**Kick-off: spindle motor for portable disc players**

Our disc-player customers need a small brushed DC motor that spins the disc and, in some models, pulls the loading belt. It has one plain shaft and no gearing. We will build 2,000,000 a year on our own lines with our own tooling, so hand work has to stay low. The factory cost should stay under US$0.40.

**Performance**
- 2.5 V nominal, 1 to 6 V; both directions.
- 2,800 rpm unloaded, 0.33 mN m rated on about 0.15 W, and 1.5 mN m at stall, all at 2.5 V. It must start its rated load at 1 V.
- The host may take 5 s to cut off a stall at 6 V.
- 1,000 hours of play.

**Loads**
- Disc and turntable: 20 g.
- Belt pull: 2 N sideways at the shaft's tip.
- Turntable pushed on by thumb: 30 N along the shaft.
- Leads: 10 N push or pull at either connection.

**Fit in the player**
- The host plate has a 6 mm pilot hole with a 0.5 mm chamfer. A boss 1.5 mm high locates in it.
- M1.7 x 0.35 screws on a 15 mm circle enter the motor by 1.3 to 1.5 mm. Models use different positions, all on a 60 degree pitch.
- Turntables press onto a nominal 2 mm shaft, which stands 6.3 mm beyond the boss.
- Behind the host plate there is room 27 mm across and 25 mm deep, connections included.
- Mass: 30 g at most.

**Surroundings**
- Dry indoor air, 0 to 50 °C.
- The case touches the chassis, so it must not be live.
- Spark noise must be quenched inside the motor; the host board has no room for it.
- Lead-free soldering, to RoHS.

Please come back with a layout, the choices behind it and an open list of what still needs testing.

---

## What 2.5 V and 2,800 rpm fix

2,800 rpm is 293 rad/s. With about 17 mA of idle current, the motor needs a constant near 7.8 mN m/A. A stall torque of 1.5 mN m then takes about 0.21 A, so the winding must be near 12 ohm.

The side pull matters more than the disc's weight. The bushes end up 18.3 mm apart, with the shaft's tip 7.6 mm beyond the front one. That bush carries 2 × 25.9 / 18.3 = 2.8 N.

## Choices for a 40-cent motor

| Question | Chosen | Alternative | Why it loses |
|---|---|---|---|
| Rotor | three wound poles | five poles | three already start from any angle; five need ten coil ends soldered instead of six |
| Magnet | rubber-ferrite strip, 0.22 T | two sintered ferrite arcs, 0.38 T | about 0.32 T over a 16.4 mm shoe puts 2.1 T in a 2.5 mm arm; brittle arcs also need grinding and fixing |
| Contacts | precious-metal leaves | carbon blocks | a pair can drop about 1 V, all of the lowest supply |
| Bearings | oil-soaked bronze bushes | ball bearings | they cost several times more, and 2.8 N doesn't need them |
| Bush position | boss and rear pocket | both between the end walls | adds about 4.5 mm to the 22 mm depth and breaks the 25 mm limit |

## Flux from a weak magnet

The magnet is 2 mm thick and leaves a bore of 18.4 mm. The core is 17.6 mm across, so the air gap is 0.4 mm. A shoe covers about 90 mm², which collects at most 0.22 / 1.2 × 90 = 16.5 µWb from the magnet facing it. I therefore make the magnet 11.5 mm long over a 5.5 mm core, so that its ends feed the shoes too. The estimate is 21 µWb through an arm, still to be tested.

An arm of 2.5 × 5.5 mm then carries 1.5 T; a 2 mm arm would need 1.9 T. A magnet pole spans 180 degrees to a shoe's 120, and the can returns half its flux on each side: up to 1.5 × 21 / 2 = 15.8 µWb, or 1.7 T in 0.8 × 11.5 mm². That nears saturation, so the flux must be worked out with the can included. A 1.2 mm wall would add about 5 g and use up the mass allowance.

The strip is cut 0.15 mm long on the diameter, so that its ends butt and wedge it in the can without glue. Two dimples in the can's floor stop it at the right height.

## 380 turns, and what they give

Each pole takes 380 turns of 0.11 mm wire, filling 58% of 8 mm². A 25.3 mm mean turn gives 17.4 ohm a coil, or 11.6 ohm in delta.

- Constant: 3/π × 380 × 21 µWb = 7.6 mN m/A.
- Unloaded: (2.5 − 0.017 × 11.6) / 0.0076 = 303 rad/s, or 2,890 rpm.
- Stall: (0.215 − 0.017) × 7.6 = 1.5 mN m.
- Stall at 1 V: (0.0862 − 0.017) × 7.6 = 0.53 mN m.

At a 6 V stall, the worst coil takes 6²/17.4 = 2.1 W. Its 0.82 g of copper warms by 33 K in 5 s.

## Contacts that last 1,000 hours

At about 2,200 rpm, 1,000 hours is some 130 million turns. The track is only 3.8 mm across, to keep rubbing speed low. Copper segments with a silver-copper inlay run against phosphor-bronze leaves inlaid with silver-palladium. Inlays put precious metal only where it rubs.

Each leaf is 0.07 mm thick and split into three fingers, and is bent 9 degrees past its seated angle. The fingers alone give 3 × 110,000 × 3.4e-5 × 1.43 / 9³ = 0.022 N. A rubber pad damps each leaf.

The contacts lie on the magnet's pole axis and the segment tabs lie between the rotor poles, so the timing is neutral for both directions. A key on the brush holder, 8.8 mm wide in a 9 mm rim notch, holds this to about half a degree. A ring varistor soldered to the tabs quenches the sparks. The oil stop throws bearing oil off before the track.

## Shaft, bushes and end thrust

The shaft is 1.99 mm and plain from end to end, so it can be ground through-feed. It runs in 2.02 mm bores. The belt bends it to 2 × 7.6 / 0.77 mm³ = 20 MPa. Bush friction under that pull takes roughly 0.4 mN m, which the stall torque at 2.5 V covers. At 1 V, 0.53 mN m doesn't cover it and the rated load together. That start takes ((0.33 + 0.4) / 7.6 + 0.017) × 11.6 = 1.3 V, or about 1.6 V at 50 °C, where copper resists 12% more and ferrite gives 6% less flux, so I ask the buyer: can the belt models give the motor more than that whenever it starts against the full pull?

The domed rear end runs on a polyester disc under the rear bush. A 30 N push passes through the disc and rear plate into four folded rim lugs. The lugs skip the notch, so the two beside it take 10.9 N each, which puts about 140 MPa in their roots.

## Making two million

Strip, wire and moulded parts suit our presses and moulding machines. Nothing is turned.

| Pieces | Material | Process |
|---|---|---|
| Can; rear plate | DC01, electro-galvanised | stamped and drawn; bearing seats sized in the die |
| Laminations, 11 | M400-50A | stamped, interlocked into a pack in the die |
| Shaft | stainless 420 | cut and headed from wire, hardened, ground |
| Segments, 3 | copper, inlaid | stamped and curved |
| Brushes, 2 | phosphor bronze, inlaid | stamped and bent |
| Terminals, 2 | brass C260, tinned | stamped |
| Holder; commutator sleeve | PPS-GF40 | moulded |
| Insulators, 2; retaining ring; oil stop; spacer | PA6 | moulded |
| Thrust disc; dampers, 2 | PET; NBR | die-cut from sheet |

Drawing asks for rounded corners and one wall thickness, which ironing can reduce. Moulding asks for gates sunk or kept clear of neighbours. We buy the bushes, magnet strip, winding wire, varistor and PTFE thrust washer.

## Closing the can over sprung brushes

1. Press the front bush into the can, push in the magnet and magnetise it, indexed to the notch.
2. Press the shaft through the core; add insulators and commutator.
3. Wind the coils, then solder their ends and the varistor.
4. Add the oil stop, spacer and washer, and grease the track.
5. Build the rear cover with its bush, holder, terminals and brushes.
6. Lower the rotor in. Pins through two slots in the rear plate hold the leaves aside while the cover goes on.
7. Fold the lugs and set 0.15 mm of end play by pushing the front bush to a gauge.

The only internal wires are the six coil ends. Host leads solder to two tags. The closed motor is replaced whole, not repaired.

## Check against the brief

| Target | Verdict |
|---|---|
| Speed, rated load, stall torque, 1 V start | To be tested; they rest on the flux estimate. Rated input works out at 0.15 W. With the full belt pull added, the rated load won't start at 1 V: missed for belt models, and put to the buyer |
| Both directions | Met: neutral timing |
| 6 V stall for 5 s | To be tested at the contacts; the coils warm by 33 K |
| 1,000 h | To be tested |
| 20 g; 2 N side pull | Met: 20 MPa in the shaft, of at least 250 that hardened 420 bears in reversed bending; 0.8 MPa × 0.29 m/s = 0.23 MPa m/s in the front bush, of about 1.8 for oil-soaked bronze |
| 30 N push | To be tested once changed: the dome presses the polyester disc at about 190 MPa, past its yield near 80, so the dome must be flatter or the disc harder. Two lugs see 140 MPa, where soft DC01 can begin to yield; if they open, they must be wider |
| 10 N on leads | To be tested; 44 MPa at the tag's eye |
| Host interfaces | To be tested at the boss: 5.96 mm as drawn, but the tightest bush fit may swell it to about 6.00, and it must then be ironed smaller. The rest is met: six threads 1.1 mm long, shaft 6.3 mm out; screws stay 0.3 mm off the rotor |
| Room | Met: 24.4 mm across, 22 mm deep |
| 30 g | Met: planned at 25 g; the pieces add up to about 27 g |
| Indoor air | To be tested; the strip's cut edges are bare, and need plating after pressing if they rust. At 50 °C, 1 V still gives (1 / 13 − 0.017) × 7.1 = 0.43 mN m for the rated 0.33; the oil's drag at 0 °C must be measured |
| Case not live | Met: 0.8 mm of plastic surrounds the tags in the rear plate and 0.5 mm lines the core; over its pegs, 0.25 mm of air and the wire's enamel remain |
| Spark noise | To be tested |
| Lead-free soldering | To be tested: PPS bears it, but the PA6 retaining ring sits beside the hot tabs, and must become PPS if it softens |
| US$0.40 | Not costed; strip magnet, plain bushes, three coils and inlaid contacts serve it. Cost, hand work and station times for 2,000,000 a year must be worked out before tooling |

The rear plate's pocket is drawn close to the strip's forming limit. It keeps the motor short, but stays open: the first pressings must be checked for thinning. If they thin too far, the pocket must be shallower and the can longer, for which 3 mm of depth remain.

Open points:
- Starting voltage under belt pull: the model that follows has no cure for this miss. Its release for belt models waits until these starts are measured, as 1.3 to 1.6 V rests on estimated flux and friction, and the buyer confirms the voltage they take, or the motor is changed to manage them at 1 V; for models without a belt, this point doesn't hold it up.

design.py (build123d, millimetres) builds the pieces and their assembly, and ends with product, the parts list, where each made piece names the folder of its shop programs. Its other words: bodies: what moves as one, the first standing still; joins: how the copies of a body hold; joints: a tree, each at 0 in the pose drawn; flexible: thin and springy; cables: drawn only; order: each copy with the way it comes from, and how far; show: about six seconds of the product at work; stands: false if it is held, hung or bolted down; mounted: what a wall, door or bench holds; set: formed after fitting; part_of: the larger machine; in_place: wound, tied or threaded where it sits; yearly: how many are made in a year; spec: the ratings, loads, sizes and flows of such a product; drives: what moves each axis; tools: tool points with their payload; tolerances: datums, sizes and fits that matter, by piece.

FILE: design.py
"""Micro DC motor: two-pole rubber magnet, three-pole wound rotor, precious-metal brushes."""
import math

from build123d import *


# Heights named *_Z count from the can's rim.

# Can; its angles count from the middle of the rim's wide notch
CAN_D = 24
CAN_H = 18
CAN_T = 0.8
CAN_BORE = CAN_D - 2 * CAN_T
CAN_EDGE_R = 1.3
CAN_TURN = 210
PILOT_D = 6  # the hole in the host's plate
BOSS_D = PILOT_D - 0.04  # it still enters once the pressed bearing has swelled it
BOSS_H = 1.5
BOSS_ROOT_R = 0.4
BOSS_LIP = 0.1
SEAT_MOUTH_R = 0.5  # leads the bearing into the boss
RELIEF_D, RELIEF_DEPTH = 11.7, 0.05  # the sizing die sinks the face round the boss, so that the motor seats at its screws
LIP_Z = CAN_H + BOSS_H
SKIRT_H, SKIRT_STEP = 2.5, 0.2  # the sized band at the rim stands a little proud
SKIRT_D = CAN_D + 2 * SKIRT_STEP
FUNNEL_Z, FUNNEL_H = 2.1, 0.8  # inside, its step is a cone that leads the magnet in
RIM_T, RIM_LEAD = 0.5, 0.15  # the rim is ironed thinner, up to a square shoulder on which the rear plate seats
RIM_BORE = SKIRT_D - 2 * RIM_T
SCREWS, SCREW_FIRST, SCREW_PCD = 6, 30, 15
SCREW_D, SCREW_PITCH, SCREW_MOUTH_D = 1.7, 0.35, 1.9
BURR_D, BURR_H = 2.5, 0.4  # the hole's metal is extruded into a collar: three pitches of thread, stronger than the screw
INDEX_D, INDEX_R, INDEX_ANGLE = 1.5, 9, -60
DIMPLE_D, DIMPLE_DEPTH, DIMPLE_R, DIMPLE_ANGLE = 2, 0.3, 8.7, 60
DIMPLE_BALL_R = (DIMPLE_D**2 / 4 + DIMPLE_DEPTH**2) / (2 * DIMPLE_DEPTH)
DIMPLE_BALL_Z = CAN_H - DIMPLE_DEPTH + DIMPLE_BALL_R
NOTCH_W = 9  # takes the brush holder's key, which times the brushes
NOTCH_H = SKIRT_H + SKIRT_STEP
STAKES, STAKE_FIRST, STAKE_SPAN = 4, 72, 216
STAKE_W, STAKE_H = 1.6, 0.6
STAKE_IN, STAKE_T = 0.4, 0.5

# Fits
FIT = 0.05  # play of a stamping in its seat
PLAY = 0.1  # play on each side of a moulding
LEAD_IN = 0.2  # chamfer of the mouldings that go on the shaft
SHAFT_D = 1.99  # a 2 mm motor shaft, for pressed turntables and pinions; plain from end to end
BEARING_BORE = 2.02  # running fit; each bush is pressed in on a stepped mandrel, which leaves this bore
CORE_BORE = SHAFT_D - 0.02  # press fit
SLEEVE_BORE = SHAFT_D - 0.01  # light press fit, behind the tabs only; keys carry the torque
BARREL_BORE = SHAFT_D + 0.01  # slips on, so that the track doesn't swell
NYLON_BORE = SHAFT_D - 0.04  # press fit of spacer and oil stop
SEAT_D = 5  # both seats are sized in the die
BEARING_D = SEAT_D + 0.02  # press fit, s7
END_PLAY = 0.15  # set once the can is closed, by pushing the front bearing down to a gauge

# Bearings and shaft
BEARING_L = 2
BEARING_CHAMFER = 0.15
BEARING_SUNK = 0.3
FRONT_BEARING_Z = LIP_Z - BEARING_SUNK - BEARING_L
OUTPUT_L = 6.3
SHAFT_TIP_R = 0.25
SHAFT_CROWN = 0.3  # the domed rear end runs on the thrust disc
WASHER_D, WASHER_BORE, WASHER_T = 5, 2.2, 0.3  # PTFE washer M2
DISC_D, DISC_T = 4.2, 0.2  # thrust disc

# Magnet and core
POLES = 3
POLE_ANGLES = [k * 360 / POLES for k in range(POLES)]
CORE_MID_Z = 10.9
MAGNET_T, MAGNET_H, MAGNET_LEAD = 2, 11.5, 0.4
MAGNET_GRIP = 0.15  # the strip is cut long, so that its ends butt and wedge it in the can
MAGNET_BORE = CAN_BORE - 2 * MAGNET_T
BUMP_R = DIMPLE_BALL_R + CAN_T
MAGNET_Z = DIMPLE_BALL_Z - math.sqrt(BUMP_R**2 - (MAGNET_BORE / 2 - DIMPLE_R) ** 2) - MAGNET_H  # it stops on the two dimples
MAGNET_GRAMS = 0.0037 * math.pi * (CAN_BORE - MAGNET_T) * MAGNET_T * MAGNET_H
AIR_GAP = 0.4
CORE_D = MAGNET_BORE - 2 * AIR_GAP
LAMINATIONS, LAMINATION_T = 11, 0.5
CORE_L = LAMINATIONS * LAMINATION_T
CORE_Z = CORE_MID_Z - CORE_L / 2
HUB_D, ARM_W, SHOE_T, SLOT_OPENING, CORE_CORNER_R = 4.8, 2.5, 1.1, 2, 0.3
SHOE_BORE = CORE_D - 2 * SHOE_T
LOCK_D, LOCK_H, LOCK_R, LOCK_GRIP = 0.8, 0.25, 5, 0.02  # half-sheared interlocks, which the die drives home as it stacks the pack

# Insulators and coils
END_T, LINER_T, LINER_LEAD = 0.5, 0.5, 0.15  # the liners cover hub, arms and shoes
LINER_H = CORE_L / 2 - FIT  # those of the two insulators all but meet
LINED = 2 * (FIT + LINER_T)
BOBBIN_W, BOBBIN_H, BOBBIN_EDGE_R = ARM_W + LINED, CORE_L + 2 * END_T, 0.5
COLLAR_D, GUARD_BORE = HUB_D + LINED, SHOE_BORE - LINED
INSULATOR_D = CORE_D - AIR_GAP
COIL_BUILD, COIL_GAP = 1.9, 0.5  # 8 mm2 between collar and guard, which the wire fills to 58%
GUARD_H, GUARD_W, GUARD_T = COIL_BUILD, 7.6, 0.7  # collar and guards wall the end turns in
TURNS, WIRE_D, WIRE_OVER_ENAMEL = 380, 0.11, 0.125
TURN_L = 2 * (BOBBIN_W + BOBBIN_H) - 8 * BOBBIN_EDGE_R + math.pi * (2 * BOBBIN_EDGE_R + COIL_BUILD)
WIRE_AREA = math.pi * WIRE_D**2 / 4
COIL_OHMS = 0.0172 * TURNS * TURN_L / 1000 / WIRE_AREA  # 17.4 ohm a coil, so 11.6 ohm in delta
COIL_GRAMS = 0.00896 * TURNS * TURN_L * WIRE_AREA

# Commutator
BARREL_D, SEGMENT_T, SEGMENT_SLIT = 3.4, 0.2, 0.3
TRACK_D, TRACK_L = BARREL_D + 2 * SEGMENT_T, 2.4
TAB_W, TAB_REACH, TAB_BEND_R = 1, 5, 0.2
TAB_ANGLE = 180 / POLES  # the tabs lie between the poles
FLANGE_D, FLANGE_Z = 4.2, 5.5  # the sleeve's body, which stops on the core
FLANGE_L = CORE_Z - FLANGE_Z
KEY_W, KEY_H = 1.3, 1.2  # three keys clock the commutator in the insulator's collar
KEY_SHORT = 0.5  # the key with the gate is shorter, so that no wire is wound over its vestige
RING_D, RING_H, RING_GRIP = 5.3, 1, 0.08  # the retaining ring clamps the segments at their tabs
GATE_FLAT = 0.3  # sinks the ring's gate, so that the varistor passes over its vestige
OIL_STOP_D, OIL_STOP_T, OIL_STOP_LEAD = 4.5, 0.5, 0.3
CUP_H, CUP_GRIP, CUP_LEAD = 0.5, 0.08, 0.1  # the oil stop's cup clamps them at their feet
BARREL_L = RING_H + TRACK_L + CUP_H
VARISTOR_D, VARISTOR_BORE, VARISTOR_T = 8.5, 5.5, 0.6
PAD_T, PAD_GAP = 0.05, 1  # the varistor's three electrodes
SPACER_L = FRONT_BEARING_Z - END_PLAY - WASHER_T - CORE_Z - CORE_L
ROTOR_TURN = 30  # each brush lies on one segment

# Rear cover
COVER_TURN = 55  # the magnet's poles and the brush contacts lie on this line, the tags square to it
PLATE_T = 0.6
PLATE_D = RIM_BORE - FIT
PLATE_Z = STAKE_H
SHOULDER_Z = PLATE_Z + PLATE_T  # the stakes clamp the plate steel on steel
POCKET_DEPTH, POCKET_R, POCKET_ROOT_R = 2.5, 0.4, 0.2
DISC_Z = SHOULDER_Z - POCKET_DEPTH
SHAFT_Z = DISC_Z + DISC_T
SHAFT_L = LIP_Z + OUTPUT_L - SHAFT_Z
SPREADER_L, SPREADER_W, SPREADER_AT = 5, 1.2, (1.2, 4.8)  # pins in these slots draw the brush tips aside while the cover goes on
HOLDER_D = CAN_BORE - 3 * PLAY
HOLDER_FLOOR, HOLDER_H, HOLDER_BORE, HOLDER_LEAD, HOLDER_ROOT_R = 0.8, 3.4, 20.4, 0.3, 0.2
WINDOW_L, WINDOW_W, WINDOW_R = 12, 8, 1
PEG_D, PEG_R, PEG_HEAD_D, PEG_HEAD_H = 1.2, 7, 2, 0.6
BLOCK_L, BLOCK_W, BLOCK_H = 3.4, 2.2, 1.5  # insulates each tag in the plate
POST_T, SLOT_LEAD = 1, 0.3  # seat of each brush
CAP_L, CAP_W, CAP_T = 2.4, 2.2, 0.5  # two ribs are melted shut over each terminal and into its play, so that it can't be pushed in or twist

# Brushes and terminals
BRUSH_T, BRUSH_W, BRUSH_BEND_R = 0.07, 1.6, 0.2
BRUSH_Z, BRUSH_ROOT_R, BRUSH_OVERHANG = 3.3, 9.2, 5.4
BRUSH_FREE = 9  # degrees of preload, 0.026 N on the track, or 0.02 N with the terminal's play taken up
FINGERS, FINGER_GAP, FINGER_L = 3, 0.2, 12
FINGER_W = (BRUSH_W - (FINGERS - 1) * FINGER_GAP) / FINGERS
DAMPER_L, DAMPER_T, DAMPER_FROM = 5, 0.3, 1.5
TERMINAL_T, HEAD_W = 0.3, 3.2
PIP_D, PIP_H, PIP_PITCH, PIP_HEAD_D = 0.5, 0.18, 1.6, 0.75  # the terminal's own metal rivets the brush
PIP_HEAD_H = (PIP_H - BRUSH_T) * (PIP_D / PIP_HEAD_D) ** 2
HEAD_H = 2 * (BRUSH_Z - SHOULDER_Z - HOLDER_FLOOR)
TAG_W, TAG_EYE_D = 1.5, 0.75
TAG_OUT = 4  # below the rim
TAG_EYE_AT = TAG_W / 2 - BRUSH_Z - TAG_OUT
SLOT_PLAY = 0.01  # a push fit over the rivet heads, which keeps the brush level on the track
SLOT_T = TERMINAL_T + BRUSH_T + PIP_HEAD_H + SLOT_PLAY  # one slot, with no step across it, takes tag, head and the brush's foot
SLOT_R = BRUSH_ROOT_R + TERMINAL_T + (SLOT_PLAY - SLOT_T) / 2

ON_BASE = (Align.CENTER, Align.CENTER, Align.MIN)
FROM_AXIS = (Align.MIN, Align.CENTER, Align.MIN)
OUTWARD = (Align.MIN, Align.CENTER)


def corner(sketch, x, y):
    """The sketch's vertex nearest to a point."""
    return sketch.vertices().sort_by_distance((x, y, 0))[0]


def rims(part, diameter):
    """The part's round edges of one diameter, from the lowest up."""
    return part.edges().filter_by(GeomType.CIRCLE).filter_by(lambda edge: abs(2 * edge.radius - diameter) < 1e-4).sort_by(Axis.Z)


def can_section():
    """Half section of the drawn cup, from its ironed rim to the lip of its ironed boss."""
    outer, inner, boss, band, floor = CAN_D / 2, CAN_BORE / 2, BOSS_D / 2, SKIRT_D / 2 - CAN_T, CAN_H - RELIEF_DEPTH
    with BuildSketch() as section:
        Polygon((RIM_BORE / 2, 0), (SKIRT_D / 2, 0), (SKIRT_D / 2, SKIRT_H), (outer, NOTCH_H), (outer, CAN_H),
                (RELIEF_D / 2, CAN_H), (RELIEF_D / 2 - RELIEF_DEPTH, floor), (boss, floor), (boss, LIP_Z), (SEAT_D / 2, LIP_Z), (SEAT_D / 2, CAN_H - CAN_T),
                (inner, CAN_H - CAN_T), (inner, FUNNEL_Z + FUNNEL_H), (band, FUNNEL_Z), (band, SHOULDER_Z), (RIM_BORE / 2, SHOULDER_Z), align=None)
        fillet(corner(section, outer, CAN_H), CAN_EDGE_R)
        fillet(corner(section, inner, CAN_H - CAN_T), CAN_EDGE_R - CAN_T)
        fillet(corner(section, boss, floor), BOSS_ROOT_R)
        fillet(corner(section, SEAT_D / 2, CAN_H - CAN_T), SEAT_MOUTH_R)
        chamfer(corner(section, RIM_BORE / 2, 0), RIM_LEAD)
    return section.sketch


def dimple_balls(grown=0):
    """The caps of the balls that press the dimples; grown by a thickness, they are the bumps inside."""
    with BuildPart() as balls:
        with Locations((0, 0, DIMPLE_BALL_Z)):
            with PolarLocations(DIMPLE_R, 2, DIMPLE_ANGLE):
                Sphere(DIMPLE_BALL_R + grown)
        split(bisect_by=Plane.XY.offset(CAN_H + CAN_T / 2 - grown), keep=Keep.BOTTOM)
    return balls.part


def make_can(staked=True):
    section, bumps, dents = can_section(), dimple_balls(CAN_T), dimple_balls()
    with BuildPart() as can:
        with BuildSketch(Plane.XZ):
            add(section)
        revolve(axis=Axis.Z)
        add(bumps)
        add(dents, mode=Mode.SUBTRACT)
        with BuildSketch(Plane.XY.offset(CAN_H - CAN_T)):
            with PolarLocations(SCREW_PCD / 2, SCREWS, SCREW_FIRST):
                Circle(BURR_D / 2)
        extrude(amount=-BURR_H)
        chamfer([rims(can, SEAT_D)[-1], rims(can, BOSS_D)[-1]], BOSS_LIP)
        with Locations((0, 0, CAN_H)):
            with PolarLocations(SCREW_PCD / 2, SCREWS, SCREW_FIRST):
                CounterSinkHole(SCREW_D / 2, SCREW_MOUTH_D / 2, 2 * CAN_T + BURR_H, counter_sink_angle=90)
            with PolarLocations(INDEX_R, 1, INDEX_ANGLE):
                Hole(INDEX_D / 2, 2 * CAN_T)
        Box(CAN_D, NOTCH_W, NOTCH_H, align=FROM_AXIS, mode=Mode.SUBTRACT)
        if staked:  # a chisel folds four lugs of the rim in under the rear plate; each keeps its whole root and its volume
            places = PolarLocations(0, STAKES, STAKE_FIRST, STAKE_SPAN, endpoint=True)
            tip, foot = RIM_BORE / 2 - STAKE_IN, (2 * RIM_T * STAKE_H - RIM_LEAD**2) / STAKE_T - RIM_T - STAKE_IN
            with places:
                Box(CAN_D, STAKE_W, STAKE_H, align=FROM_AXIS, mode=Mode.SUBTRACT)
            with BuildSketch(*[Plane.XZ.rotated(place.orientation) for place in places.locations]):
                Polygon((tip, STAKE_H - STAKE_T), (tip + foot, STAKE_H - STAKE_T), (SKIRT_D / 2 - FIT, STAKE_H), (tip, STAKE_H), align=None)
            extrude(amount=STAKE_W / 2, both=True)
    return can.part


def make_bearing():
    """ISO 2795 bush, front and rear; it comes sized and full of oil, and nothing cuts its bore."""
    with BuildPart() as bearing:
        Cylinder(BEARING_D / 2, BEARING_L, align=ON_BASE)
        Hole(BEARING_BORE / 2)
        chamfer(bearing.edges().filter_by(GeomType.CIRCLE), BEARING_CHAMFER)
    return bearing.part


def make_magnet():
    """A rubber-ferrite strip curled into a ring, north at +x and south at -x; its ends butt on the neutral line."""
    with BuildPart() as magnet:
        Cylinder((CAN_BORE + MAGNET_GRIP) / 2, MAGNET_H, align=ON_BASE)
        chamfer(rims(magnet, CAN_BORE + MAGNET_GRIP), MAGNET_LEAD)
        Hole(MAGNET_BORE / 2)
    return magnet.part


def make_shaft():
    radius = SHAFT_D / 2
    with BuildPart() as shaft:
        with BuildSketch(Plane.XZ) as section:
            with BuildLine():
                TangentArc((0, 0), (radius, SHAFT_CROWN), tangent=(1, 0))
                Polyline((radius, SHAFT_CROWN), (radius, SHAFT_L), (0, SHAFT_L), (0, 0))
            make_face()
            fillet(corner(section, radius, SHAFT_L), SHAFT_TIP_R)
        revolve(axis=Axis.Z)
    return shaft.part


def pole_outline(outside, grown=0, opening=SLOT_OPENING):
    """Three T-shaped poles on a hub, the first along +x; grown moves their faces into the slots."""
    with BuildSketch() as outline:
        Circle(outside / 2)
        Circle(SHOE_BORE / 2 - grown, mode=Mode.SUBTRACT)
        if opening:
            with PolarLocations(0, POLES, TAB_ANGLE):
                Rectangle(outside, opening, align=OUTWARD, mode=Mode.SUBTRACT)
        with PolarLocations(0, POLES):
            Rectangle(SHOE_BORE / 2, ARM_W + 2 * grown, align=OUTWARD)
        Circle(HUB_D / 2 + grown)
        fillet([v for v in outline.vertices() if abs(v.Y) > CORE_CORNER_R], CORE_CORNER_R)
    return outline.sketch


def make_lamination():
    outline = pole_outline(CORE_D)
    with BuildPart() as lamination:
        extrude(outline, amount=LAMINATION_T)
        Hole(CORE_BORE / 2)
        with PolarLocations(LOCK_R, POLES):
            Cylinder((LOCK_D + LOCK_GRIP) / 2, LAMINATION_T + LOCK_H, align=ON_BASE)
            Cylinder(LOCK_D / 2, LOCK_H, align=ON_BASE, mode=Mode.SUBTRACT)
    return lamination.part


def make_insulator():
    """Lies on the core's end at z = 0; its liners reach down into the slots, so that the wire meets no steel."""
    steel = pole_outline(CORE_D, FIT, opening=0)
    with BuildPart() as insulator:
        with BuildSketch(Plane.XY.offset(-LINER_H)):  # shoes
            Circle(INSULATOR_D / 2)
            Circle(GUARD_BORE / 2, mode=Mode.SUBTRACT)
            with PolarLocations(0, POLES, TAB_ANGLE):
                Rectangle(CORE_D, SLOT_OPENING, align=OUTWARD, mode=Mode.SUBTRACT)
        extrude(amount=LINER_H + END_T)
        with BuildSketch(*[Plane.YZ.rotated((0, 0, angle)).offset(FLANGE_D / 2) for angle in POLE_ANGLES]) as saddle:  # round shoulders for the wire
            with Locations((0, -LINER_H)):
                Rectangle(BOBBIN_W, LINER_H + END_T, align=(Align.CENTER, Align.MIN))
            fillet(saddle.vertices().group_by(Axis.Y)[-1], BOBBIN_EDGE_R)
        extrude(amount=(SHOE_BORE - FLANGE_D) / 2)
        with Locations((0, 0, -LINER_H)):  # collar
            Cylinder(COLLAR_D / 2, LINER_H + END_T + GUARD_H, align=ON_BASE)
        with BuildSketch(Plane.XY.offset(END_T)):  # guards
            with PolarLocations(GUARD_BORE / 2, POLES):
                Rectangle(GUARD_W / 2, GUARD_W)
            Circle(GUARD_BORE / 2 + GUARD_T, mode=Mode.INTERSECT)
            Circle(GUARD_BORE / 2, mode=Mode.SUBTRACT)
        extrude(amount=GUARD_H)
        extrude(steel, amount=-LINER_H, mode=Mode.SUBTRACT)
        chamfer(insulator.edges().group_by(Axis.Z)[0], LINER_LEAD)
        Hole(FLANGE_D / 2 + FIT)
        with Locations((0, 0, END_T)):  # slots for the commutator's keys, which also keep the collar off the hot tabs
            with PolarLocations(0, POLES, TAB_ANGLE):
                Box(COLLAR_D, KEY_W + 2 * FIT, GUARD_H, align=FROM_AXIS, mode=Mode.SUBTRACT)
        with PolarLocations(LOCK_R, POLES):
            Hole(LOCK_D / 2 + PLAY)
    return insulator.part


def make_coil():
    """The winding of the pole along +x, about the middle of the core: it fills the room between collar and guard."""
    with BuildPart() as coil:
        with BuildSketch(Plane.YZ):
            RectangleRounded(BOBBIN_W + 2 * COIL_BUILD, BOBBIN_H + 2 * COIL_BUILD, BOBBIN_EDGE_R + COIL_BUILD)
            RectangleRounded(BOBBIN_W, BOBBIN_H, BOBBIN_EDGE_R, mode=Mode.SUBTRACT)
        extrude(amount=CORE_D / 2)
        Cylinder(GUARD_BORE / 2, CAN_H, mode=Mode.INTERSECT)
        Hole(COLLAR_D / 2)
        for side, keep in ((1, Keep.TOP), (-1, Keep.BOTTOM)):
            split(bisect_by=Plane.XZ.rotated((0, 0, side * TAB_ANGLE)).offset(side * COIL_GAP / 2), keep=keep)
    return coil.part


def make_sleeve():
    """The commutator's body; the flange's lower face is at z = 0."""
    with BuildPart() as sleeve:
        Cylinder(FLANGE_D / 2, FLANGE_L, align=ON_BASE)
        with BuildSketch(Plane.XY.offset(SEGMENT_T)):  # keys
            with PolarLocations(0, POLES, TAB_ANGLE):
                Rectangle(COLLAR_D, KEY_W, align=OUTWARD)
            Circle(COLLAR_D / 2, mode=Mode.INTERSECT)
            with Locations((-COLLAR_D / 2, 0)):
                Rectangle(KEY_SHORT, 2 * KEY_W, align=OUTWARD, mode=Mode.SUBTRACT)
        extrude(amount=KEY_H)
        with PolarLocations(0, POLES, TAB_ANGLE):  # recesses for the tabs
            Box(COLLAR_D, TAB_W + FIT, SEGMENT_T, align=FROM_AXIS, mode=Mode.SUBTRACT)
        with Locations((0, 0, -BARREL_L)):
            Cylinder(BARREL_D / 2, BARREL_L + SEGMENT_T, align=ON_BASE)
            Cylinder(BARREL_BORE / 2, BARREL_L + KEY_H, align=ON_BASE, mode=Mode.SUBTRACT)
        Hole(SLEEVE_BORE / 2)
        chamfer([rims(sleeve, SLEEVE_BORE)[-1], rims(sleeve, FLANGE_D)[-1]], LEAD_IN)
    return sleeve.part


def segment_section(foot=-BARREL_L, reach=TAB_REACH):
    """Section through a segment's track and tab."""
    inner, outer = BARREL_D / 2, TRACK_D / 2
    with BuildSketch() as section:
        Polygon((inner, foot), (outer, foot), (outer, 0), (reach, 0), (reach, SEGMENT_T), (inner, SEGMENT_T), align=None)
        fillet(corner(section, outer, 0), TAB_BEND_R)
        fillet(corner(section, inner, SEGMENT_T), TAB_BEND_R + SEGMENT_T)
    return section.sketch


def make_segment():
    """A third of the track with its tab along +x; the tab's lower face is at z = 0."""
    section = segment_section()
    with BuildPart() as segment:
        with BuildSketch(Plane.XZ):
            add(section)
        revolve(axis=Axis.Z)
        with BuildSketch(Plane.XY.offset(-TAB_BEND_R)):
            Circle(2 * TAB_REACH)
            Rectangle(2 * TAB_REACH, TAB_W, align=OUTWARD, mode=Mode.SUBTRACT)
        extrude(amount=TAB_BEND_R + SEGMENT_T, mode=Mode.SUBTRACT)
        for side, keep in ((1, Keep.TOP), (-1, Keep.BOTTOM)):
            split(bisect_by=Plane.XZ.rotated((0, 0, side * TAB_ANGLE)).offset(side * SEGMENT_SLIT / 2), keep=keep)
    return segment.part


def make_retaining_ring():
    """Bears on the segments alone, over their whole width; its lead-in clears the tabs' bends."""
    with BuildPart() as ring:
        Cylinder(RING_D / 2, RING_H, align=ON_BASE)
        Hole((TRACK_D - RING_GRIP) / 2)
        chamfer(rims(ring, TRACK_D - RING_GRIP)[-1], TAB_BEND_R)
        split(bisect_by=Plane.YZ.offset(RING_D / 2 - GATE_FLAT), keep=Keep.BOTTOM)
    return ring.part


def make_varistor():
    """Quenches the sparks between the segments; one pad lies under each tab."""
    with BuildPart() as varistor:
        Cylinder(VARISTOR_D / 2, VARISTOR_T, align=ON_BASE)
        Hole(VARISTOR_BORE / 2)
        with Locations((0, 0, VARISTOR_T - PAD_T)):
            with PolarLocations(0, POLES):
                Box(VARISTOR_D, PAD_GAP, PAD_T, align=FROM_AXIS, mode=Mode.SUBTRACT)
    return varistor.part


def make_oil_stop():
    """Throws bearing oil off before the track; its cup holds the segments' feet down on the sleeve."""
    with BuildPart() as cup:
        Cylinder(OIL_STOP_D / 2, OIL_STOP_T + CUP_H, align=ON_BASE)
        with Locations((0, 0, OIL_STOP_T + CUP_H)):
            CounterBoreHole(NYLON_BORE / 2, (TRACK_D - CUP_GRIP) / 2, CUP_H)
        chamfer(rims(cup, OIL_STOP_D)[0], OIL_STOP_LEAD)
        chamfer([rims(cup, NYLON_BORE)[-1], rims(cup, TRACK_D - CUP_GRIP)[-1]], CUP_LEAD)
    return cup.part


def make_spacer():
    """Bears on the core, inside the front insulator's collar, and carries the thrust washer; it goes on either way up."""
    with BuildPart() as spacer:
        Cylinder(FLANGE_D / 2, SPACER_L, align=ON_BASE)
        Hole(NYLON_BORE / 2)
        chamfer([*rims(spacer, NYLON_BORE), *rims(spacer, FLANGE_D)], LEAD_IN)
    return spacer.part


def make_thrust_washer():
    with BuildPart() as washer:
        Cylinder(WASHER_D / 2, WASHER_T, align=ON_BASE)
        Hole(WASHER_BORE / 2)
    return washer.part


def make_thrust_disc():
    with BuildPart() as disc:
        Cylinder(DISC_D / 2, DISC_T, align=ON_BASE)
    return disc.part


def plate_section(rim=PLATE_D / 2):
    """Half section of the rear plate with its bearing pocket; the outer face is at z = 0."""
    seat, floor = SEAT_D / 2, PLATE_T - POCKET_DEPTH
    with BuildSketch() as section:
        Polygon((0, floor - PLATE_T), (seat + PLATE_T, floor - PLATE_T), (seat + PLATE_T, 0), (rim, 0), (rim, PLATE_T),
                (seat, PLATE_T), (seat, floor), (0, floor), align=None)
        fillet(corner(section, seat, floor), POCKET_R)
        fillet(corner(section, seat + PLATE_T, floor - PLATE_T), POCKET_R + PLATE_T)
        fillet(corner(section, seat + PLATE_T, 0), POCKET_ROOT_R)
        fillet(corner(section, seat, PLATE_T), POCKET_ROOT_R + PLATE_T)
    return section.sketch


def make_rear_plate():
    section = plate_section()
    with BuildPart() as plate:
        with BuildSketch(Plane.XZ):
            add(section)
        revolve(axis=Axis.Z)
        with BuildSketch():
            with GridLocations(0, 2 * SLOT_R, 1, 2):
                SlotOverall(BLOCK_L + 2 * PLAY, BLOCK_W + 2 * PLAY)
            with PolarLocations(PEG_R, 2):
                Circle(PEG_D / 2 + PLAY)
            with PolarLocations(0, 2):
                with Locations(SPREADER_AT):
                    SlotOverall(SPREADER_L, SPREADER_W)
        extrude(amount=PLATE_T, mode=Mode.SUBTRACT)
    return plate.part


def make_brush_holder(staked=True):
    """Lies on the rear plate at z = 0, with the terminals at +y and -y."""
    slots, post_top = GridLocations(0, 2 * SLOT_R, 1, 2), HOLDER_FLOOR + HEAD_H
    cap_h = CAP_T if staked else (CAP_T * CAP_W + SLOT_LEAD**2) / (CAP_W - SLOT_T)
    with BuildPart() as holder:
        with BuildSketch(Plane.XZ) as section:
            Polygon((0, 0), (HOLDER_D / 2, 0), (HOLDER_D / 2, HOLDER_H), (HOLDER_BORE / 2, HOLDER_H), (HOLDER_BORE / 2, HOLDER_FLOOR), (0, HOLDER_FLOOR), align=None)
            chamfer(corner(section, HOLDER_D / 2, HOLDER_H), HOLDER_LEAD)
            fillet(corner(section, HOLDER_BORE / 2, HOLDER_FLOOR), HOLDER_ROOT_R)
        revolve(axis=Axis.Z)
        with BuildSketch():  # key
            Rectangle(CAN_D, NOTCH_W - 2 * PLAY, rotation=CAN_TURN - COVER_TURN, align=OUTWARD)
            Circle(CAN_D / 2, mode=Mode.INTERSECT)
            Circle(HOLDER_BORE / 2, mode=Mode.SUBTRACT)
        extrude(amount=NOTCH_H - SHOULDER_Z - 2 * PLAY)
        with BuildSketch(Plane.XY.offset(HOLDER_FLOOR)):  # brush posts
            with PolarLocations(0, 2):
                with Locations((-HEAD_W / 2, SLOT_R - CAP_W / 2)):
                    RectangleRounded(HEAD_W + POST_T, 3 * POST_T, HOLDER_ROOT_R, align=(Align.MIN, Align.MIN))
            Circle(HOLDER_BORE / 2 + HOLDER_LEAD, mode=Mode.INTERSECT)
        extrude(amount=HEAD_H)
        with BuildSketch():  # terminal blocks
            with slots:
                SlotOverall(BLOCK_L, BLOCK_W)
        extrude(amount=-BLOCK_H)
        with BuildSketch(Plane.XY.offset(post_top)):  # caps
            with slots:
                Rectangle(CAP_L, CAP_W)
        extrude(amount=cap_h)
        with BuildSketch(Plane.XY.offset(HOLDER_FLOOR)):  # slots for terminal and brush, open where the leaf leaves
            with slots:
                Rectangle(HEAD_W + 2 * PLAY, SLOT_T)
        extrude(amount=HEAD_H + (0 if staked else cap_h), mode=Mode.SUBTRACT)
        if not staked:
            with BuildSketch(Plane.YZ):  # their lead-in
                with Locations((0, post_top + cap_h)):
                    with GridLocations(slots.y_spacing, 0, 2, 1):
                        RegularPolygon(SLOT_T / 2 + SLOT_LEAD, 4)
            extrude(amount=CAP_L, both=True, mode=Mode.SUBTRACT)
        with BuildSketch(Plane.XY.offset(HOLDER_FLOOR)):  # window, and slots for the tags
            RectangleRounded(WINDOW_W, WINDOW_L, WINDOW_R)
            with slots:
                Rectangle(TAG_W + 2 * FIT, SLOT_T)
        extrude(amount=-HOLDER_FLOOR - BLOCK_H, mode=Mode.SUBTRACT)
        with BuildSketch():  # pegs, heat-staked under the plate
            with PolarLocations(PEG_R, 2):
                Circle(PEG_D / 2)
        extrude(amount=-PLATE_T - (0 if staked else PEG_HEAD_H * (PEG_HEAD_D / PEG_D) ** 2))
        if staked:
            with BuildSketch(Plane.XY.offset(-PLATE_T)):
                with PolarLocations(PEG_R, 2):
                    Circle(PEG_HEAD_D / 2)
            extrude(amount=-PEG_HEAD_H)
    return holder.part


def make_brush():
    """The foot's back lies on y = 0; the arm runs to -y, with its contact face toward +x."""
    face, tip = -TRACK_D / 2, -BRUSH_ROOT_R - BRUSH_OVERHANG
    with BuildPart() as brush:
        with BuildSketch() as section:
            Polygon((HEAD_W / 2, 0), (face - BRUSH_T, 0), (face - BRUSH_T, tip), (face, tip), (face, -BRUSH_T), (HEAD_W / 2, -BRUSH_T), align=None)
            fillet(corner(section, face, -BRUSH_T), BRUSH_BEND_R)
            fillet(corner(section, face - BRUSH_T, 0), BRUSH_BEND_R + BRUSH_T)
        extrude(amount=BRUSH_W / 2, both=True)
        with BuildSketch(Plane.YZ):
            with Locations((tip, 0)):
                with GridLocations(0, FINGER_W + FINGER_GAP, 1, FINGERS - 1):
                    SlotOverall(2 * FINGER_L, FINGER_GAP)
        extrude(amount=-TRACK_D, mode=Mode.SUBTRACT)
        with Locations(Plane.XZ):
            with GridLocations(PIP_PITCH, 0, 2, 1):
                Hole((PIP_D + FIT) / 2, 2 * BRUSH_T)
    return brush.part


def make_terminal(riveted=True):
    """The face that carries the brush lies on y = 0; the solder tag points to -z."""
    with BuildPart() as terminal:
        with BuildSketch(Plane.XZ) as outline:
            Rectangle(HEAD_W, HEAD_H)
            SlotCenterPoint((0, TAG_EYE_AT / 2), (0, TAG_EYE_AT), TAG_W)
            fillet(outline.vertices().group_by(Axis.Y)[-1], TERMINAL_T)
            fillet(outline.vertices().group_by(Axis.Y)[-3], TERMINAL_T / 2)
            with Locations((0, TAG_EYE_AT)):
                Circle(TAG_EYE_D / 2, mode=Mode.SUBTRACT)
        extrude(amount=-TERMINAL_T)
        with Locations(Plane.XZ):  # two half-sheared pips, peened over the brush's foot
            with GridLocations(PIP_PITCH, 0, 2, 1):
                Cylinder(PIP_D / 2, BRUSH_T if riveted else PIP_H, align=ON_BASE)
                with Locations((0, 0, -TERMINAL_T)):
                    Cylinder(PIP_D / 2, PIP_H, align=ON_BASE, mode=Mode.SUBTRACT)
                if riveted:
                    with Locations((0, 0, BRUSH_T)):
                        Cylinder(PIP_HEAD_D / 2, PIP_HEAD_H, align=ON_BASE)
    return terminal.part


def make_damper():
    with BuildPart() as damper:
        Box(DAMPER_L, BRUSH_W, DAMPER_T, align=FROM_AXIS)
    return damper.part


def stator_at(z, turn=COVER_TURN):
    return Location((0, 0, TAG_OUT + z), (0, 0, turn))


def rotor_at(z, turn=0):
    return stator_at(z, ROTOR_TURN + turn)


BRUSH_PLACES = [stator_at(BRUSH_Z, COVER_TURN + turn) * Location((0, BRUSH_ROOT_R, 0)) for turn in (0, 180)]
DAMPER_ON_BRUSH = Plane((-TRACK_D / 2 - BRUSH_T, -DAMPER_FROM, 0), x_dir=(0, -1, 0), z_dir=(-1, 0, 0)).location

if __name__ == "__main__":
    bearing, lamination, insulator, coil, segment = make_bearing(), make_lamination(), make_insulator(), make_coil(), make_segment()
    brush, terminal, damper = make_brush(), make_terminal(), make_damper()
    assembly = Compound(children=[
        stator_at(0, CAN_TURN) * make_can(),  # Can-1
        stator_at(FRONT_BEARING_Z) * bearing,  # Bearing-1
        stator_at(MAGNET_Z) * make_magnet(),  # Magnet-1
        stator_at(PLATE_Z) * make_rear_plate(),  # Rear plate-1
        stator_at(DISC_Z) * make_thrust_disc(),  # Thrust disc-1
        stator_at(SHAFT_Z) * bearing,  # Bearing-2
        stator_at(SHOULDER_Z) * make_brush_holder(),  # Brush holder-1
        *[place * terminal for place in BRUSH_PLACES],  # Terminal
        *[place * brush for place in BRUSH_PLACES],  # Brush
        *[place * DAMPER_ON_BRUSH * damper for place in BRUSH_PLACES],  # Damper
        rotor_at(SHAFT_Z) * make_shaft(),  # Shaft-1
        *[rotor_at(CORE_Z + k * LAMINATION_T) * lamination for k in range(LAMINATIONS)],  # Lamination
        rotor_at(CORE_Z + CORE_L) * insulator,  # Insulator-1
        rotor_at(CORE_Z) * Rot(180, 0, 0) * insulator,  # Insulator-2
        *[rotor_at(CORE_MID_Z, turn) * coil for turn in POLE_ANGLES],  # Coil
        rotor_at(FLANGE_Z) * make_sleeve(),  # Commutator sleeve-1
        *[rotor_at(FLANGE_Z, turn + TAB_ANGLE) * segment for turn in POLE_ANGLES],  # Commutator segment
        rotor_at(FLANGE_Z - RING_H) * make_retaining_ring(),  # Retaining ring-1
        rotor_at(FLANGE_Z - VARISTOR_T) * make_varistor(),  # Varistor-1
        rotor_at(FLANGE_Z - BARREL_L - OIL_STOP_T) * make_oil_stop(),  # Oil stop-1
        rotor_at(CORE_Z + CORE_L) * make_spacer(),  # Spacer-1
        rotor_at(CORE_Z + CORE_L + SPACER_L) * make_thrust_washer(),  # Thrust washer-1
    ])


def copies(name, count):
    return [f"{name}-{k + 1}" for k in range(count)]


def band(diameter, z, limits):
    """The limits of a round face, under and over its size as drawn."""
    return {"at": [diameter / 2, 0, z], "size": limits}


def coil_end(angle, side):
    """One end of a pole's winding, led to the tab on that side: two ends on each tab close the delta."""
    start = rotor_at(CORE_Z, angle) * Pos((COLLAR_D + GUARD_BORE) / 4, side * (BOBBIN_W / 2 + COIL_BUILD))
    end = rotor_at(FLANGE_Z + SEGMENT_T, angle + side * TAB_ANGLE) * Pos(TAB_REACH - TAB_W / 2, -side * TAB_W / 4)
    away = (Plane(start).y_dir * side + Vector(DOWN)).normalized()
    return {"d": WIRE_OVER_ENAMEL, "finish": "copper", "through": [["rotor", list(start.position), list(away)], ["rotor", list(end.position), DOWN]]}


CORE, COILS, SEGMENTS = copies("Lamination", LAMINATIONS), copies("Coil", POLES), copies("Commutator segment", POLES)
UP, DOWN = [0, 0, 1], [0, 0, -1]
SHAFT_TIP = [0, 0, TAG_OUT + LIP_Z + OUTPUT_L]
TAG_EYE = list((BRUSH_PLACES[0] * Pos(0, TERMINAL_T / 2, TAG_EYE_AT)).position)
VOLTS, MOST_VOLTS, RATED_AMPS, IDLE_RPM = 2.5, 6, 0.06, 2800
SEAT_LIMITS, NYLON_LIMITS = [-0.023, 0.012], [-0.05, 0.02]
RATED_TORQUE, STALL_TORQUE = 0.00033, 0.0015  # N m; 21 microweber through 380 turns give 7.6 mN m/A; 11.6 ohm pass 0.215 A at stall, of which 0.017 go to friction

product = {
    "name": "Micro DC motor, 6.3 mm shaft",
    "yearly": 2000000,
    "pieces": {
        "Can": {"folder": "can", "material": "steel DC01", "finish": "zinc steel", "set": True},
        "Bearing": {"bought": f"sintered bronze bush 2 x {SEAT_D} x {BEARING_L}, ISO 2795, sized and oil-soaked", "material": "sintered bronze SINT-A50, oil-soaked", "finish": "#c8aa62 bronze", "grams": 0.22},
        "Magnet": {"bought": f"flexible ferrite magnet strip {MAGNET_H} x {MAGNET_T}, Br 0.22 T, two poles", "material": "rubber-bonded ferrite", "finish": "#2b2826 plastic", "grams": round(MAGNET_GRAMS, 1)},  # the maker cuts and curls the strip, and magnetises it in the can, indexed to the wide notch
        "Rear plate": {"folder": "rear_plate", "material": "steel DC01", "finish": "zinc steel"},  # electro-galvanised strip, as the can
        "Thrust disc": {"folder": "thrust_disc", "material": "PET", "finish": "white plastic"},
        "Brush holder": {"folder": "brush_holder", "material": "PPS-GF40", "finish": "black plastic", "set": True},  # stiff to 260 C, so it bears soldering at the tags
        "Terminal": {"folder": "terminal", "material": "brass C260", "finish": "tin", "set": True},
        "Brush": {"folder": "brush", "material": "phosphor bronze", "finish": "silver", "flexible": True},  # the strip comes inlaid with hard AgPd50, 0.02 deep, where the fingers touch the track
        "Damper": {"folder": "damper", "material": "rubber NBR", "finish": "black rubber"},
        "Shaft": {"folder": "shaft", "material": "stainless steel 420", "finish": "polished steel"},
        "Lamination": {"folder": "lamination", "material": "electrical steel M400-50A", "finish": "steel"},
        "Insulator": {"folder": "insulator", "material": "PA6", "finish": "#2a8fb8 plastic"},
        "Coil": {"bought": f"enamelled copper winding wire {WIRE_D} mm, {TURNS} turns, {COIL_OHMS:.0f} ohm", "material": "copper", "finish": "copper", "grams": round(COIL_GRAMS, 2)},
        "Commutator sleeve": {"folder": "sleeve", "material": "PPS-GF40", "finish": "#d8c9a3 plastic"},  # it bears the soldering of the tabs
        "Commutator segment": {"folder": "segment", "material": "copper", "finish": "silver"},  # the strip comes inlaid with AgCu8, 0.04 deep, along the track
        "Retaining ring": {"folder": "retaining_ring", "material": "PA6", "finish": "#8c3a28 plastic"},
        "Varistor": {"bought": f"ring varistor {VARISTOR_D} x {VARISTOR_BORE} x {VARISTOR_T}, three silver pads, 12 V at 10 mA", "material": "ceramic", "finish": "dark grey", "grams": 0.09},
        "Oil stop": {"folder": "oil_stop", "material": "PA6", "finish": "white plastic"},
        "Spacer": {"folder": "spacer", "material": "PA6", "finish": "white plastic"},
        "Thrust washer": {"bought": "ptfe washer M2, 2.2 x 5 x 0.3", "material": "ptfe", "finish": "white plastic", "grams": 0.01},
    },
    "bodies": {
        "stator": ["Can-1"],
        "rotor": ["Shaft-1", *CORE, "Insulator-1", "Insulator-2", *COILS, "Commutator sleeve-1", *SEGMENTS,
                  "Retaining ring-1", "Varistor-1", "Oil stop-1", "Spacer-1", "Thrust washer-1"],  # the washer floats on the shaft
    },
    "joins": [
        ["Bearing-1", "Can-1", "press"],
        ["Magnet-1", "Can-1", "press"],  # wedged by its own length
        ["Bearing-2", "Rear plate-1", "press"],
        ["Brush holder-1", "Rear plate-1", "stake"],
        ["Can-1", "Rear plate-1", "stake"],
        *[[f"Terminal-{k}", f"Brush-{k}", "stake"] for k in (1, 2)],  # riveted cold, which keeps heat and flux off the contacts
        *[["Brush holder-1", f"Terminal-{k}", "stake"] for k in (1, 2)],
        *[[f"Damper-{k}", f"Brush-{k}", "glue"] for k in (1, 2)],
        *[[copy, "Shaft-1", "press"] for copy in (*CORE, "Commutator sleeve-1", "Oil stop-1", "Spacer-1")],
        *[[lower, upper, "press"] for lower, upper in zip(CORE, CORE[1:])],  # the interlocks
        # The segments are clamped on the sleeve at both ends: the retaining ring and the oil stop's cup are each pressed over all three at once.
        *[[copy, f"Insulator-{k}", "tie"] for copy in COILS for k in (1, 2)],
        *[["Varistor-1", copy, "solder"] for copy in SEGMENTS],  # soft solder, with the coil ends
    ],
    "joints": [{"name": "spindle", "type": "hinge", "on": "stator", "moves": "rotor", "at": [0, 0, TAG_OUT + CORE_MID_Z], "axis": UP}],
    "drives": [{"joint": "spindle", "by": ["Magnet-1", CORE[LAMINATIONS // 2]], "rated": RATED_TORQUE, "peak": STALL_TORQUE, "speed": IDLE_RPM * 360 / 60, "brake": False}],
    "tools": [{"on": "Shaft-1", "at": SHAFT_TIP, "payload_kg": 0.02}],  # a disc on its turntable
    # One rail: the host's H-bridge feeds the two solder tags with 2.5 V (1 to 6 V); 17 mA idle, 60 mA rated, 0.21 A stalled.
    # At 6 V a stall draws 0.5 A and 3.1 W, which the host must cut off within seconds.
    # Circuit: Terminal-1, Brush-1, a segment, the three coils in delta, another segment, Brush-2, Terminal-2; the varistor bridges the segments.
    # There is no board, brake, encoder or stop button: the host opens or shorts the tags. The only wires are the six coil ends.
    "cables": [coil_end(angle, side) for angle in POLE_ANGLES for side in (1, -1)],
    "order": [
        {"put": ["Can-1"]},
        {"put": ["Bearing-1"], "from": DOWN, "travel": 22},  # on the mandrel
        {"put": ["Magnet-1"], "from": DOWN, "travel": 20},  # curled in a funnel, and pushed up to the dimples
        {"group": "commutator", "steps": [
            {"put": ["Commutator sleeve-1"]},
            *[{"put": [copy], "from": DOWN, "travel": 6} for copy in SEGMENTS],  # a three-jaw collet holds them until the ring is on
            {"put": ["Retaining ring-1"], "from": DOWN, "travel": 6},
        ]},
        {"group": "core", "steps": [  # stacked and interlocked in the die's choke: it leaves the press as one pack
            {"put": CORE[:1]},
            *[{"put": [copy], "from": UP, "travel": 1} for copy in CORE[1:]],
        ]},
        {"group": "armature", "steps": [
            {"put": ["@core"]},
            {"put": ["Shaft-1"], "from": UP, "travel": 20},  # one stroke through the pack, down to the nest's depth stop
            {"put": ["Insulator-1"], "from": UP, "travel": 20},
            {"put": ["Insulator-2"], "from": DOWN, "travel": 15},
            {"put": ["@commutator"], "from": DOWN, "travel": 15},
            {"put": COILS, "in_place": "wound"},
            {"put": ["Varistor-1"], "from": DOWN, "travel": 10},
            {"put": ["Oil stop-1"], "from": DOWN, "travel": 5},  # after the soldering; the track is then cleaned, burnished and wiped with contact grease
            {"put": ["Spacer-1"], "from": UP, "travel": 15},
            {"put": ["Thrust washer-1"], "from": UP, "travel": 12},
        ]},
        {"put": ["@armature"], "from": DOWN, "travel": 30},
        *[{"group": f"brush {k}", "steps": [
            {"put": [f"Terminal-{k}"]},
            {"put": [f"Brush-{k}"], "from": list(-Plane(place).y_dir), "travel": 3},
            {"put": [f"Damper-{k}"], "from": list(-Plane(place).x_dir), "travel": 3},
        ]} for k, place in enumerate(BRUSH_PLACES, 1)],
        {"group": "rear cover", "steps": [
            {"put": ["Rear plate-1"]},
            {"put": ["Thrust disc-1"], "from": UP, "travel": 5},
            {"put": ["Bearing-2"], "from": UP, "travel": 5},  # on the mandrel
            {"put": ["Brush holder-1"], "from": UP, "travel": 5},
            {"put": ["@brush 1"], "from": UP, "travel": 10},
            {"put": ["@brush 2"], "from": UP, "travel": 10},
        ]},
        {"put": ["@rear cover"], "from": DOWN, "travel": 10},  # with the brushes spread
    ],
    "show": [
        {"move": {"spindle": 180}, "seconds": 1},
        {"move": {"spindle": 1440}, "seconds": 2.5, "steady": True},
        {"move": {"spindle": 0}, "seconds": 2.5, "steady": True},
    ],
    "tolerances": {  # these press fits grip at both ends of their bands, and the boss still enters its pilot hole
        "Can": {"features": [band(SEAT_D, LIP_Z - BEARING_L / 2, SEAT_LIMITS), band(BOSS_D, LIP_Z - BOSS_H / 2, [-0.05, 0])]},
        "Rear plate": {"features": [band(SEAT_D, PLATE_T - POCKET_DEPTH / 2, SEAT_LIMITS)]},
        "Lamination": {"features": [band(CORE_BORE, LAMINATION_T / 2, [-0.02, 0.006])]},
        "Retaining ring": {"features": [band(TRACK_D - RING_GRIP, RING_H / 2, NYLON_LIMITS)]},
        "Oil stop": {"features": [band(NYLON_BORE, OIL_STOP_T / 2, NYLON_LIMITS), band(TRACK_D - CUP_GRIP, OIL_STOP_T + CUP_H / 2, NYLON_LIMITS)]},
        "Spacer": {"features": [band(NYLON_BORE, SPACER_L / 2, NYLON_LIMITS)]},
    },
    "stands": False,
    "mounted": ["Can-1"],
    "part_of": "disc player",
    "spec": {
        "grams": 25,
        "size": [SKIRT_D, SKIRT_D, None],
        "volts": VOLTS,
        "watts": VOLTS * RATED_AMPS,
        "mates": [["Can-1", f"PCD {SCREW_PCD}"]],
        "loads": [
            {"joint": "spindle", "newton_metres": STALL_TORQUE * MOST_VOLTS / VOLTS},  # stall on the highest supply
            {"on": "Shaft-1", "newtons": 2, "way": [1, 0, 0], "at": SHAFT_TIP},  # a loading belt's pull
            {"on": "Shaft-1", "newtons": 30, "way": DOWN, "at": SHAFT_TIP},  # a thumb pushing a turntable on
            *[{"on": "Terminal-1", "newtons": 10, "way": way, "at": TAG_EYE} for way in (UP, DOWN)],  # a lead pushed or pulled
        ],
    },
}
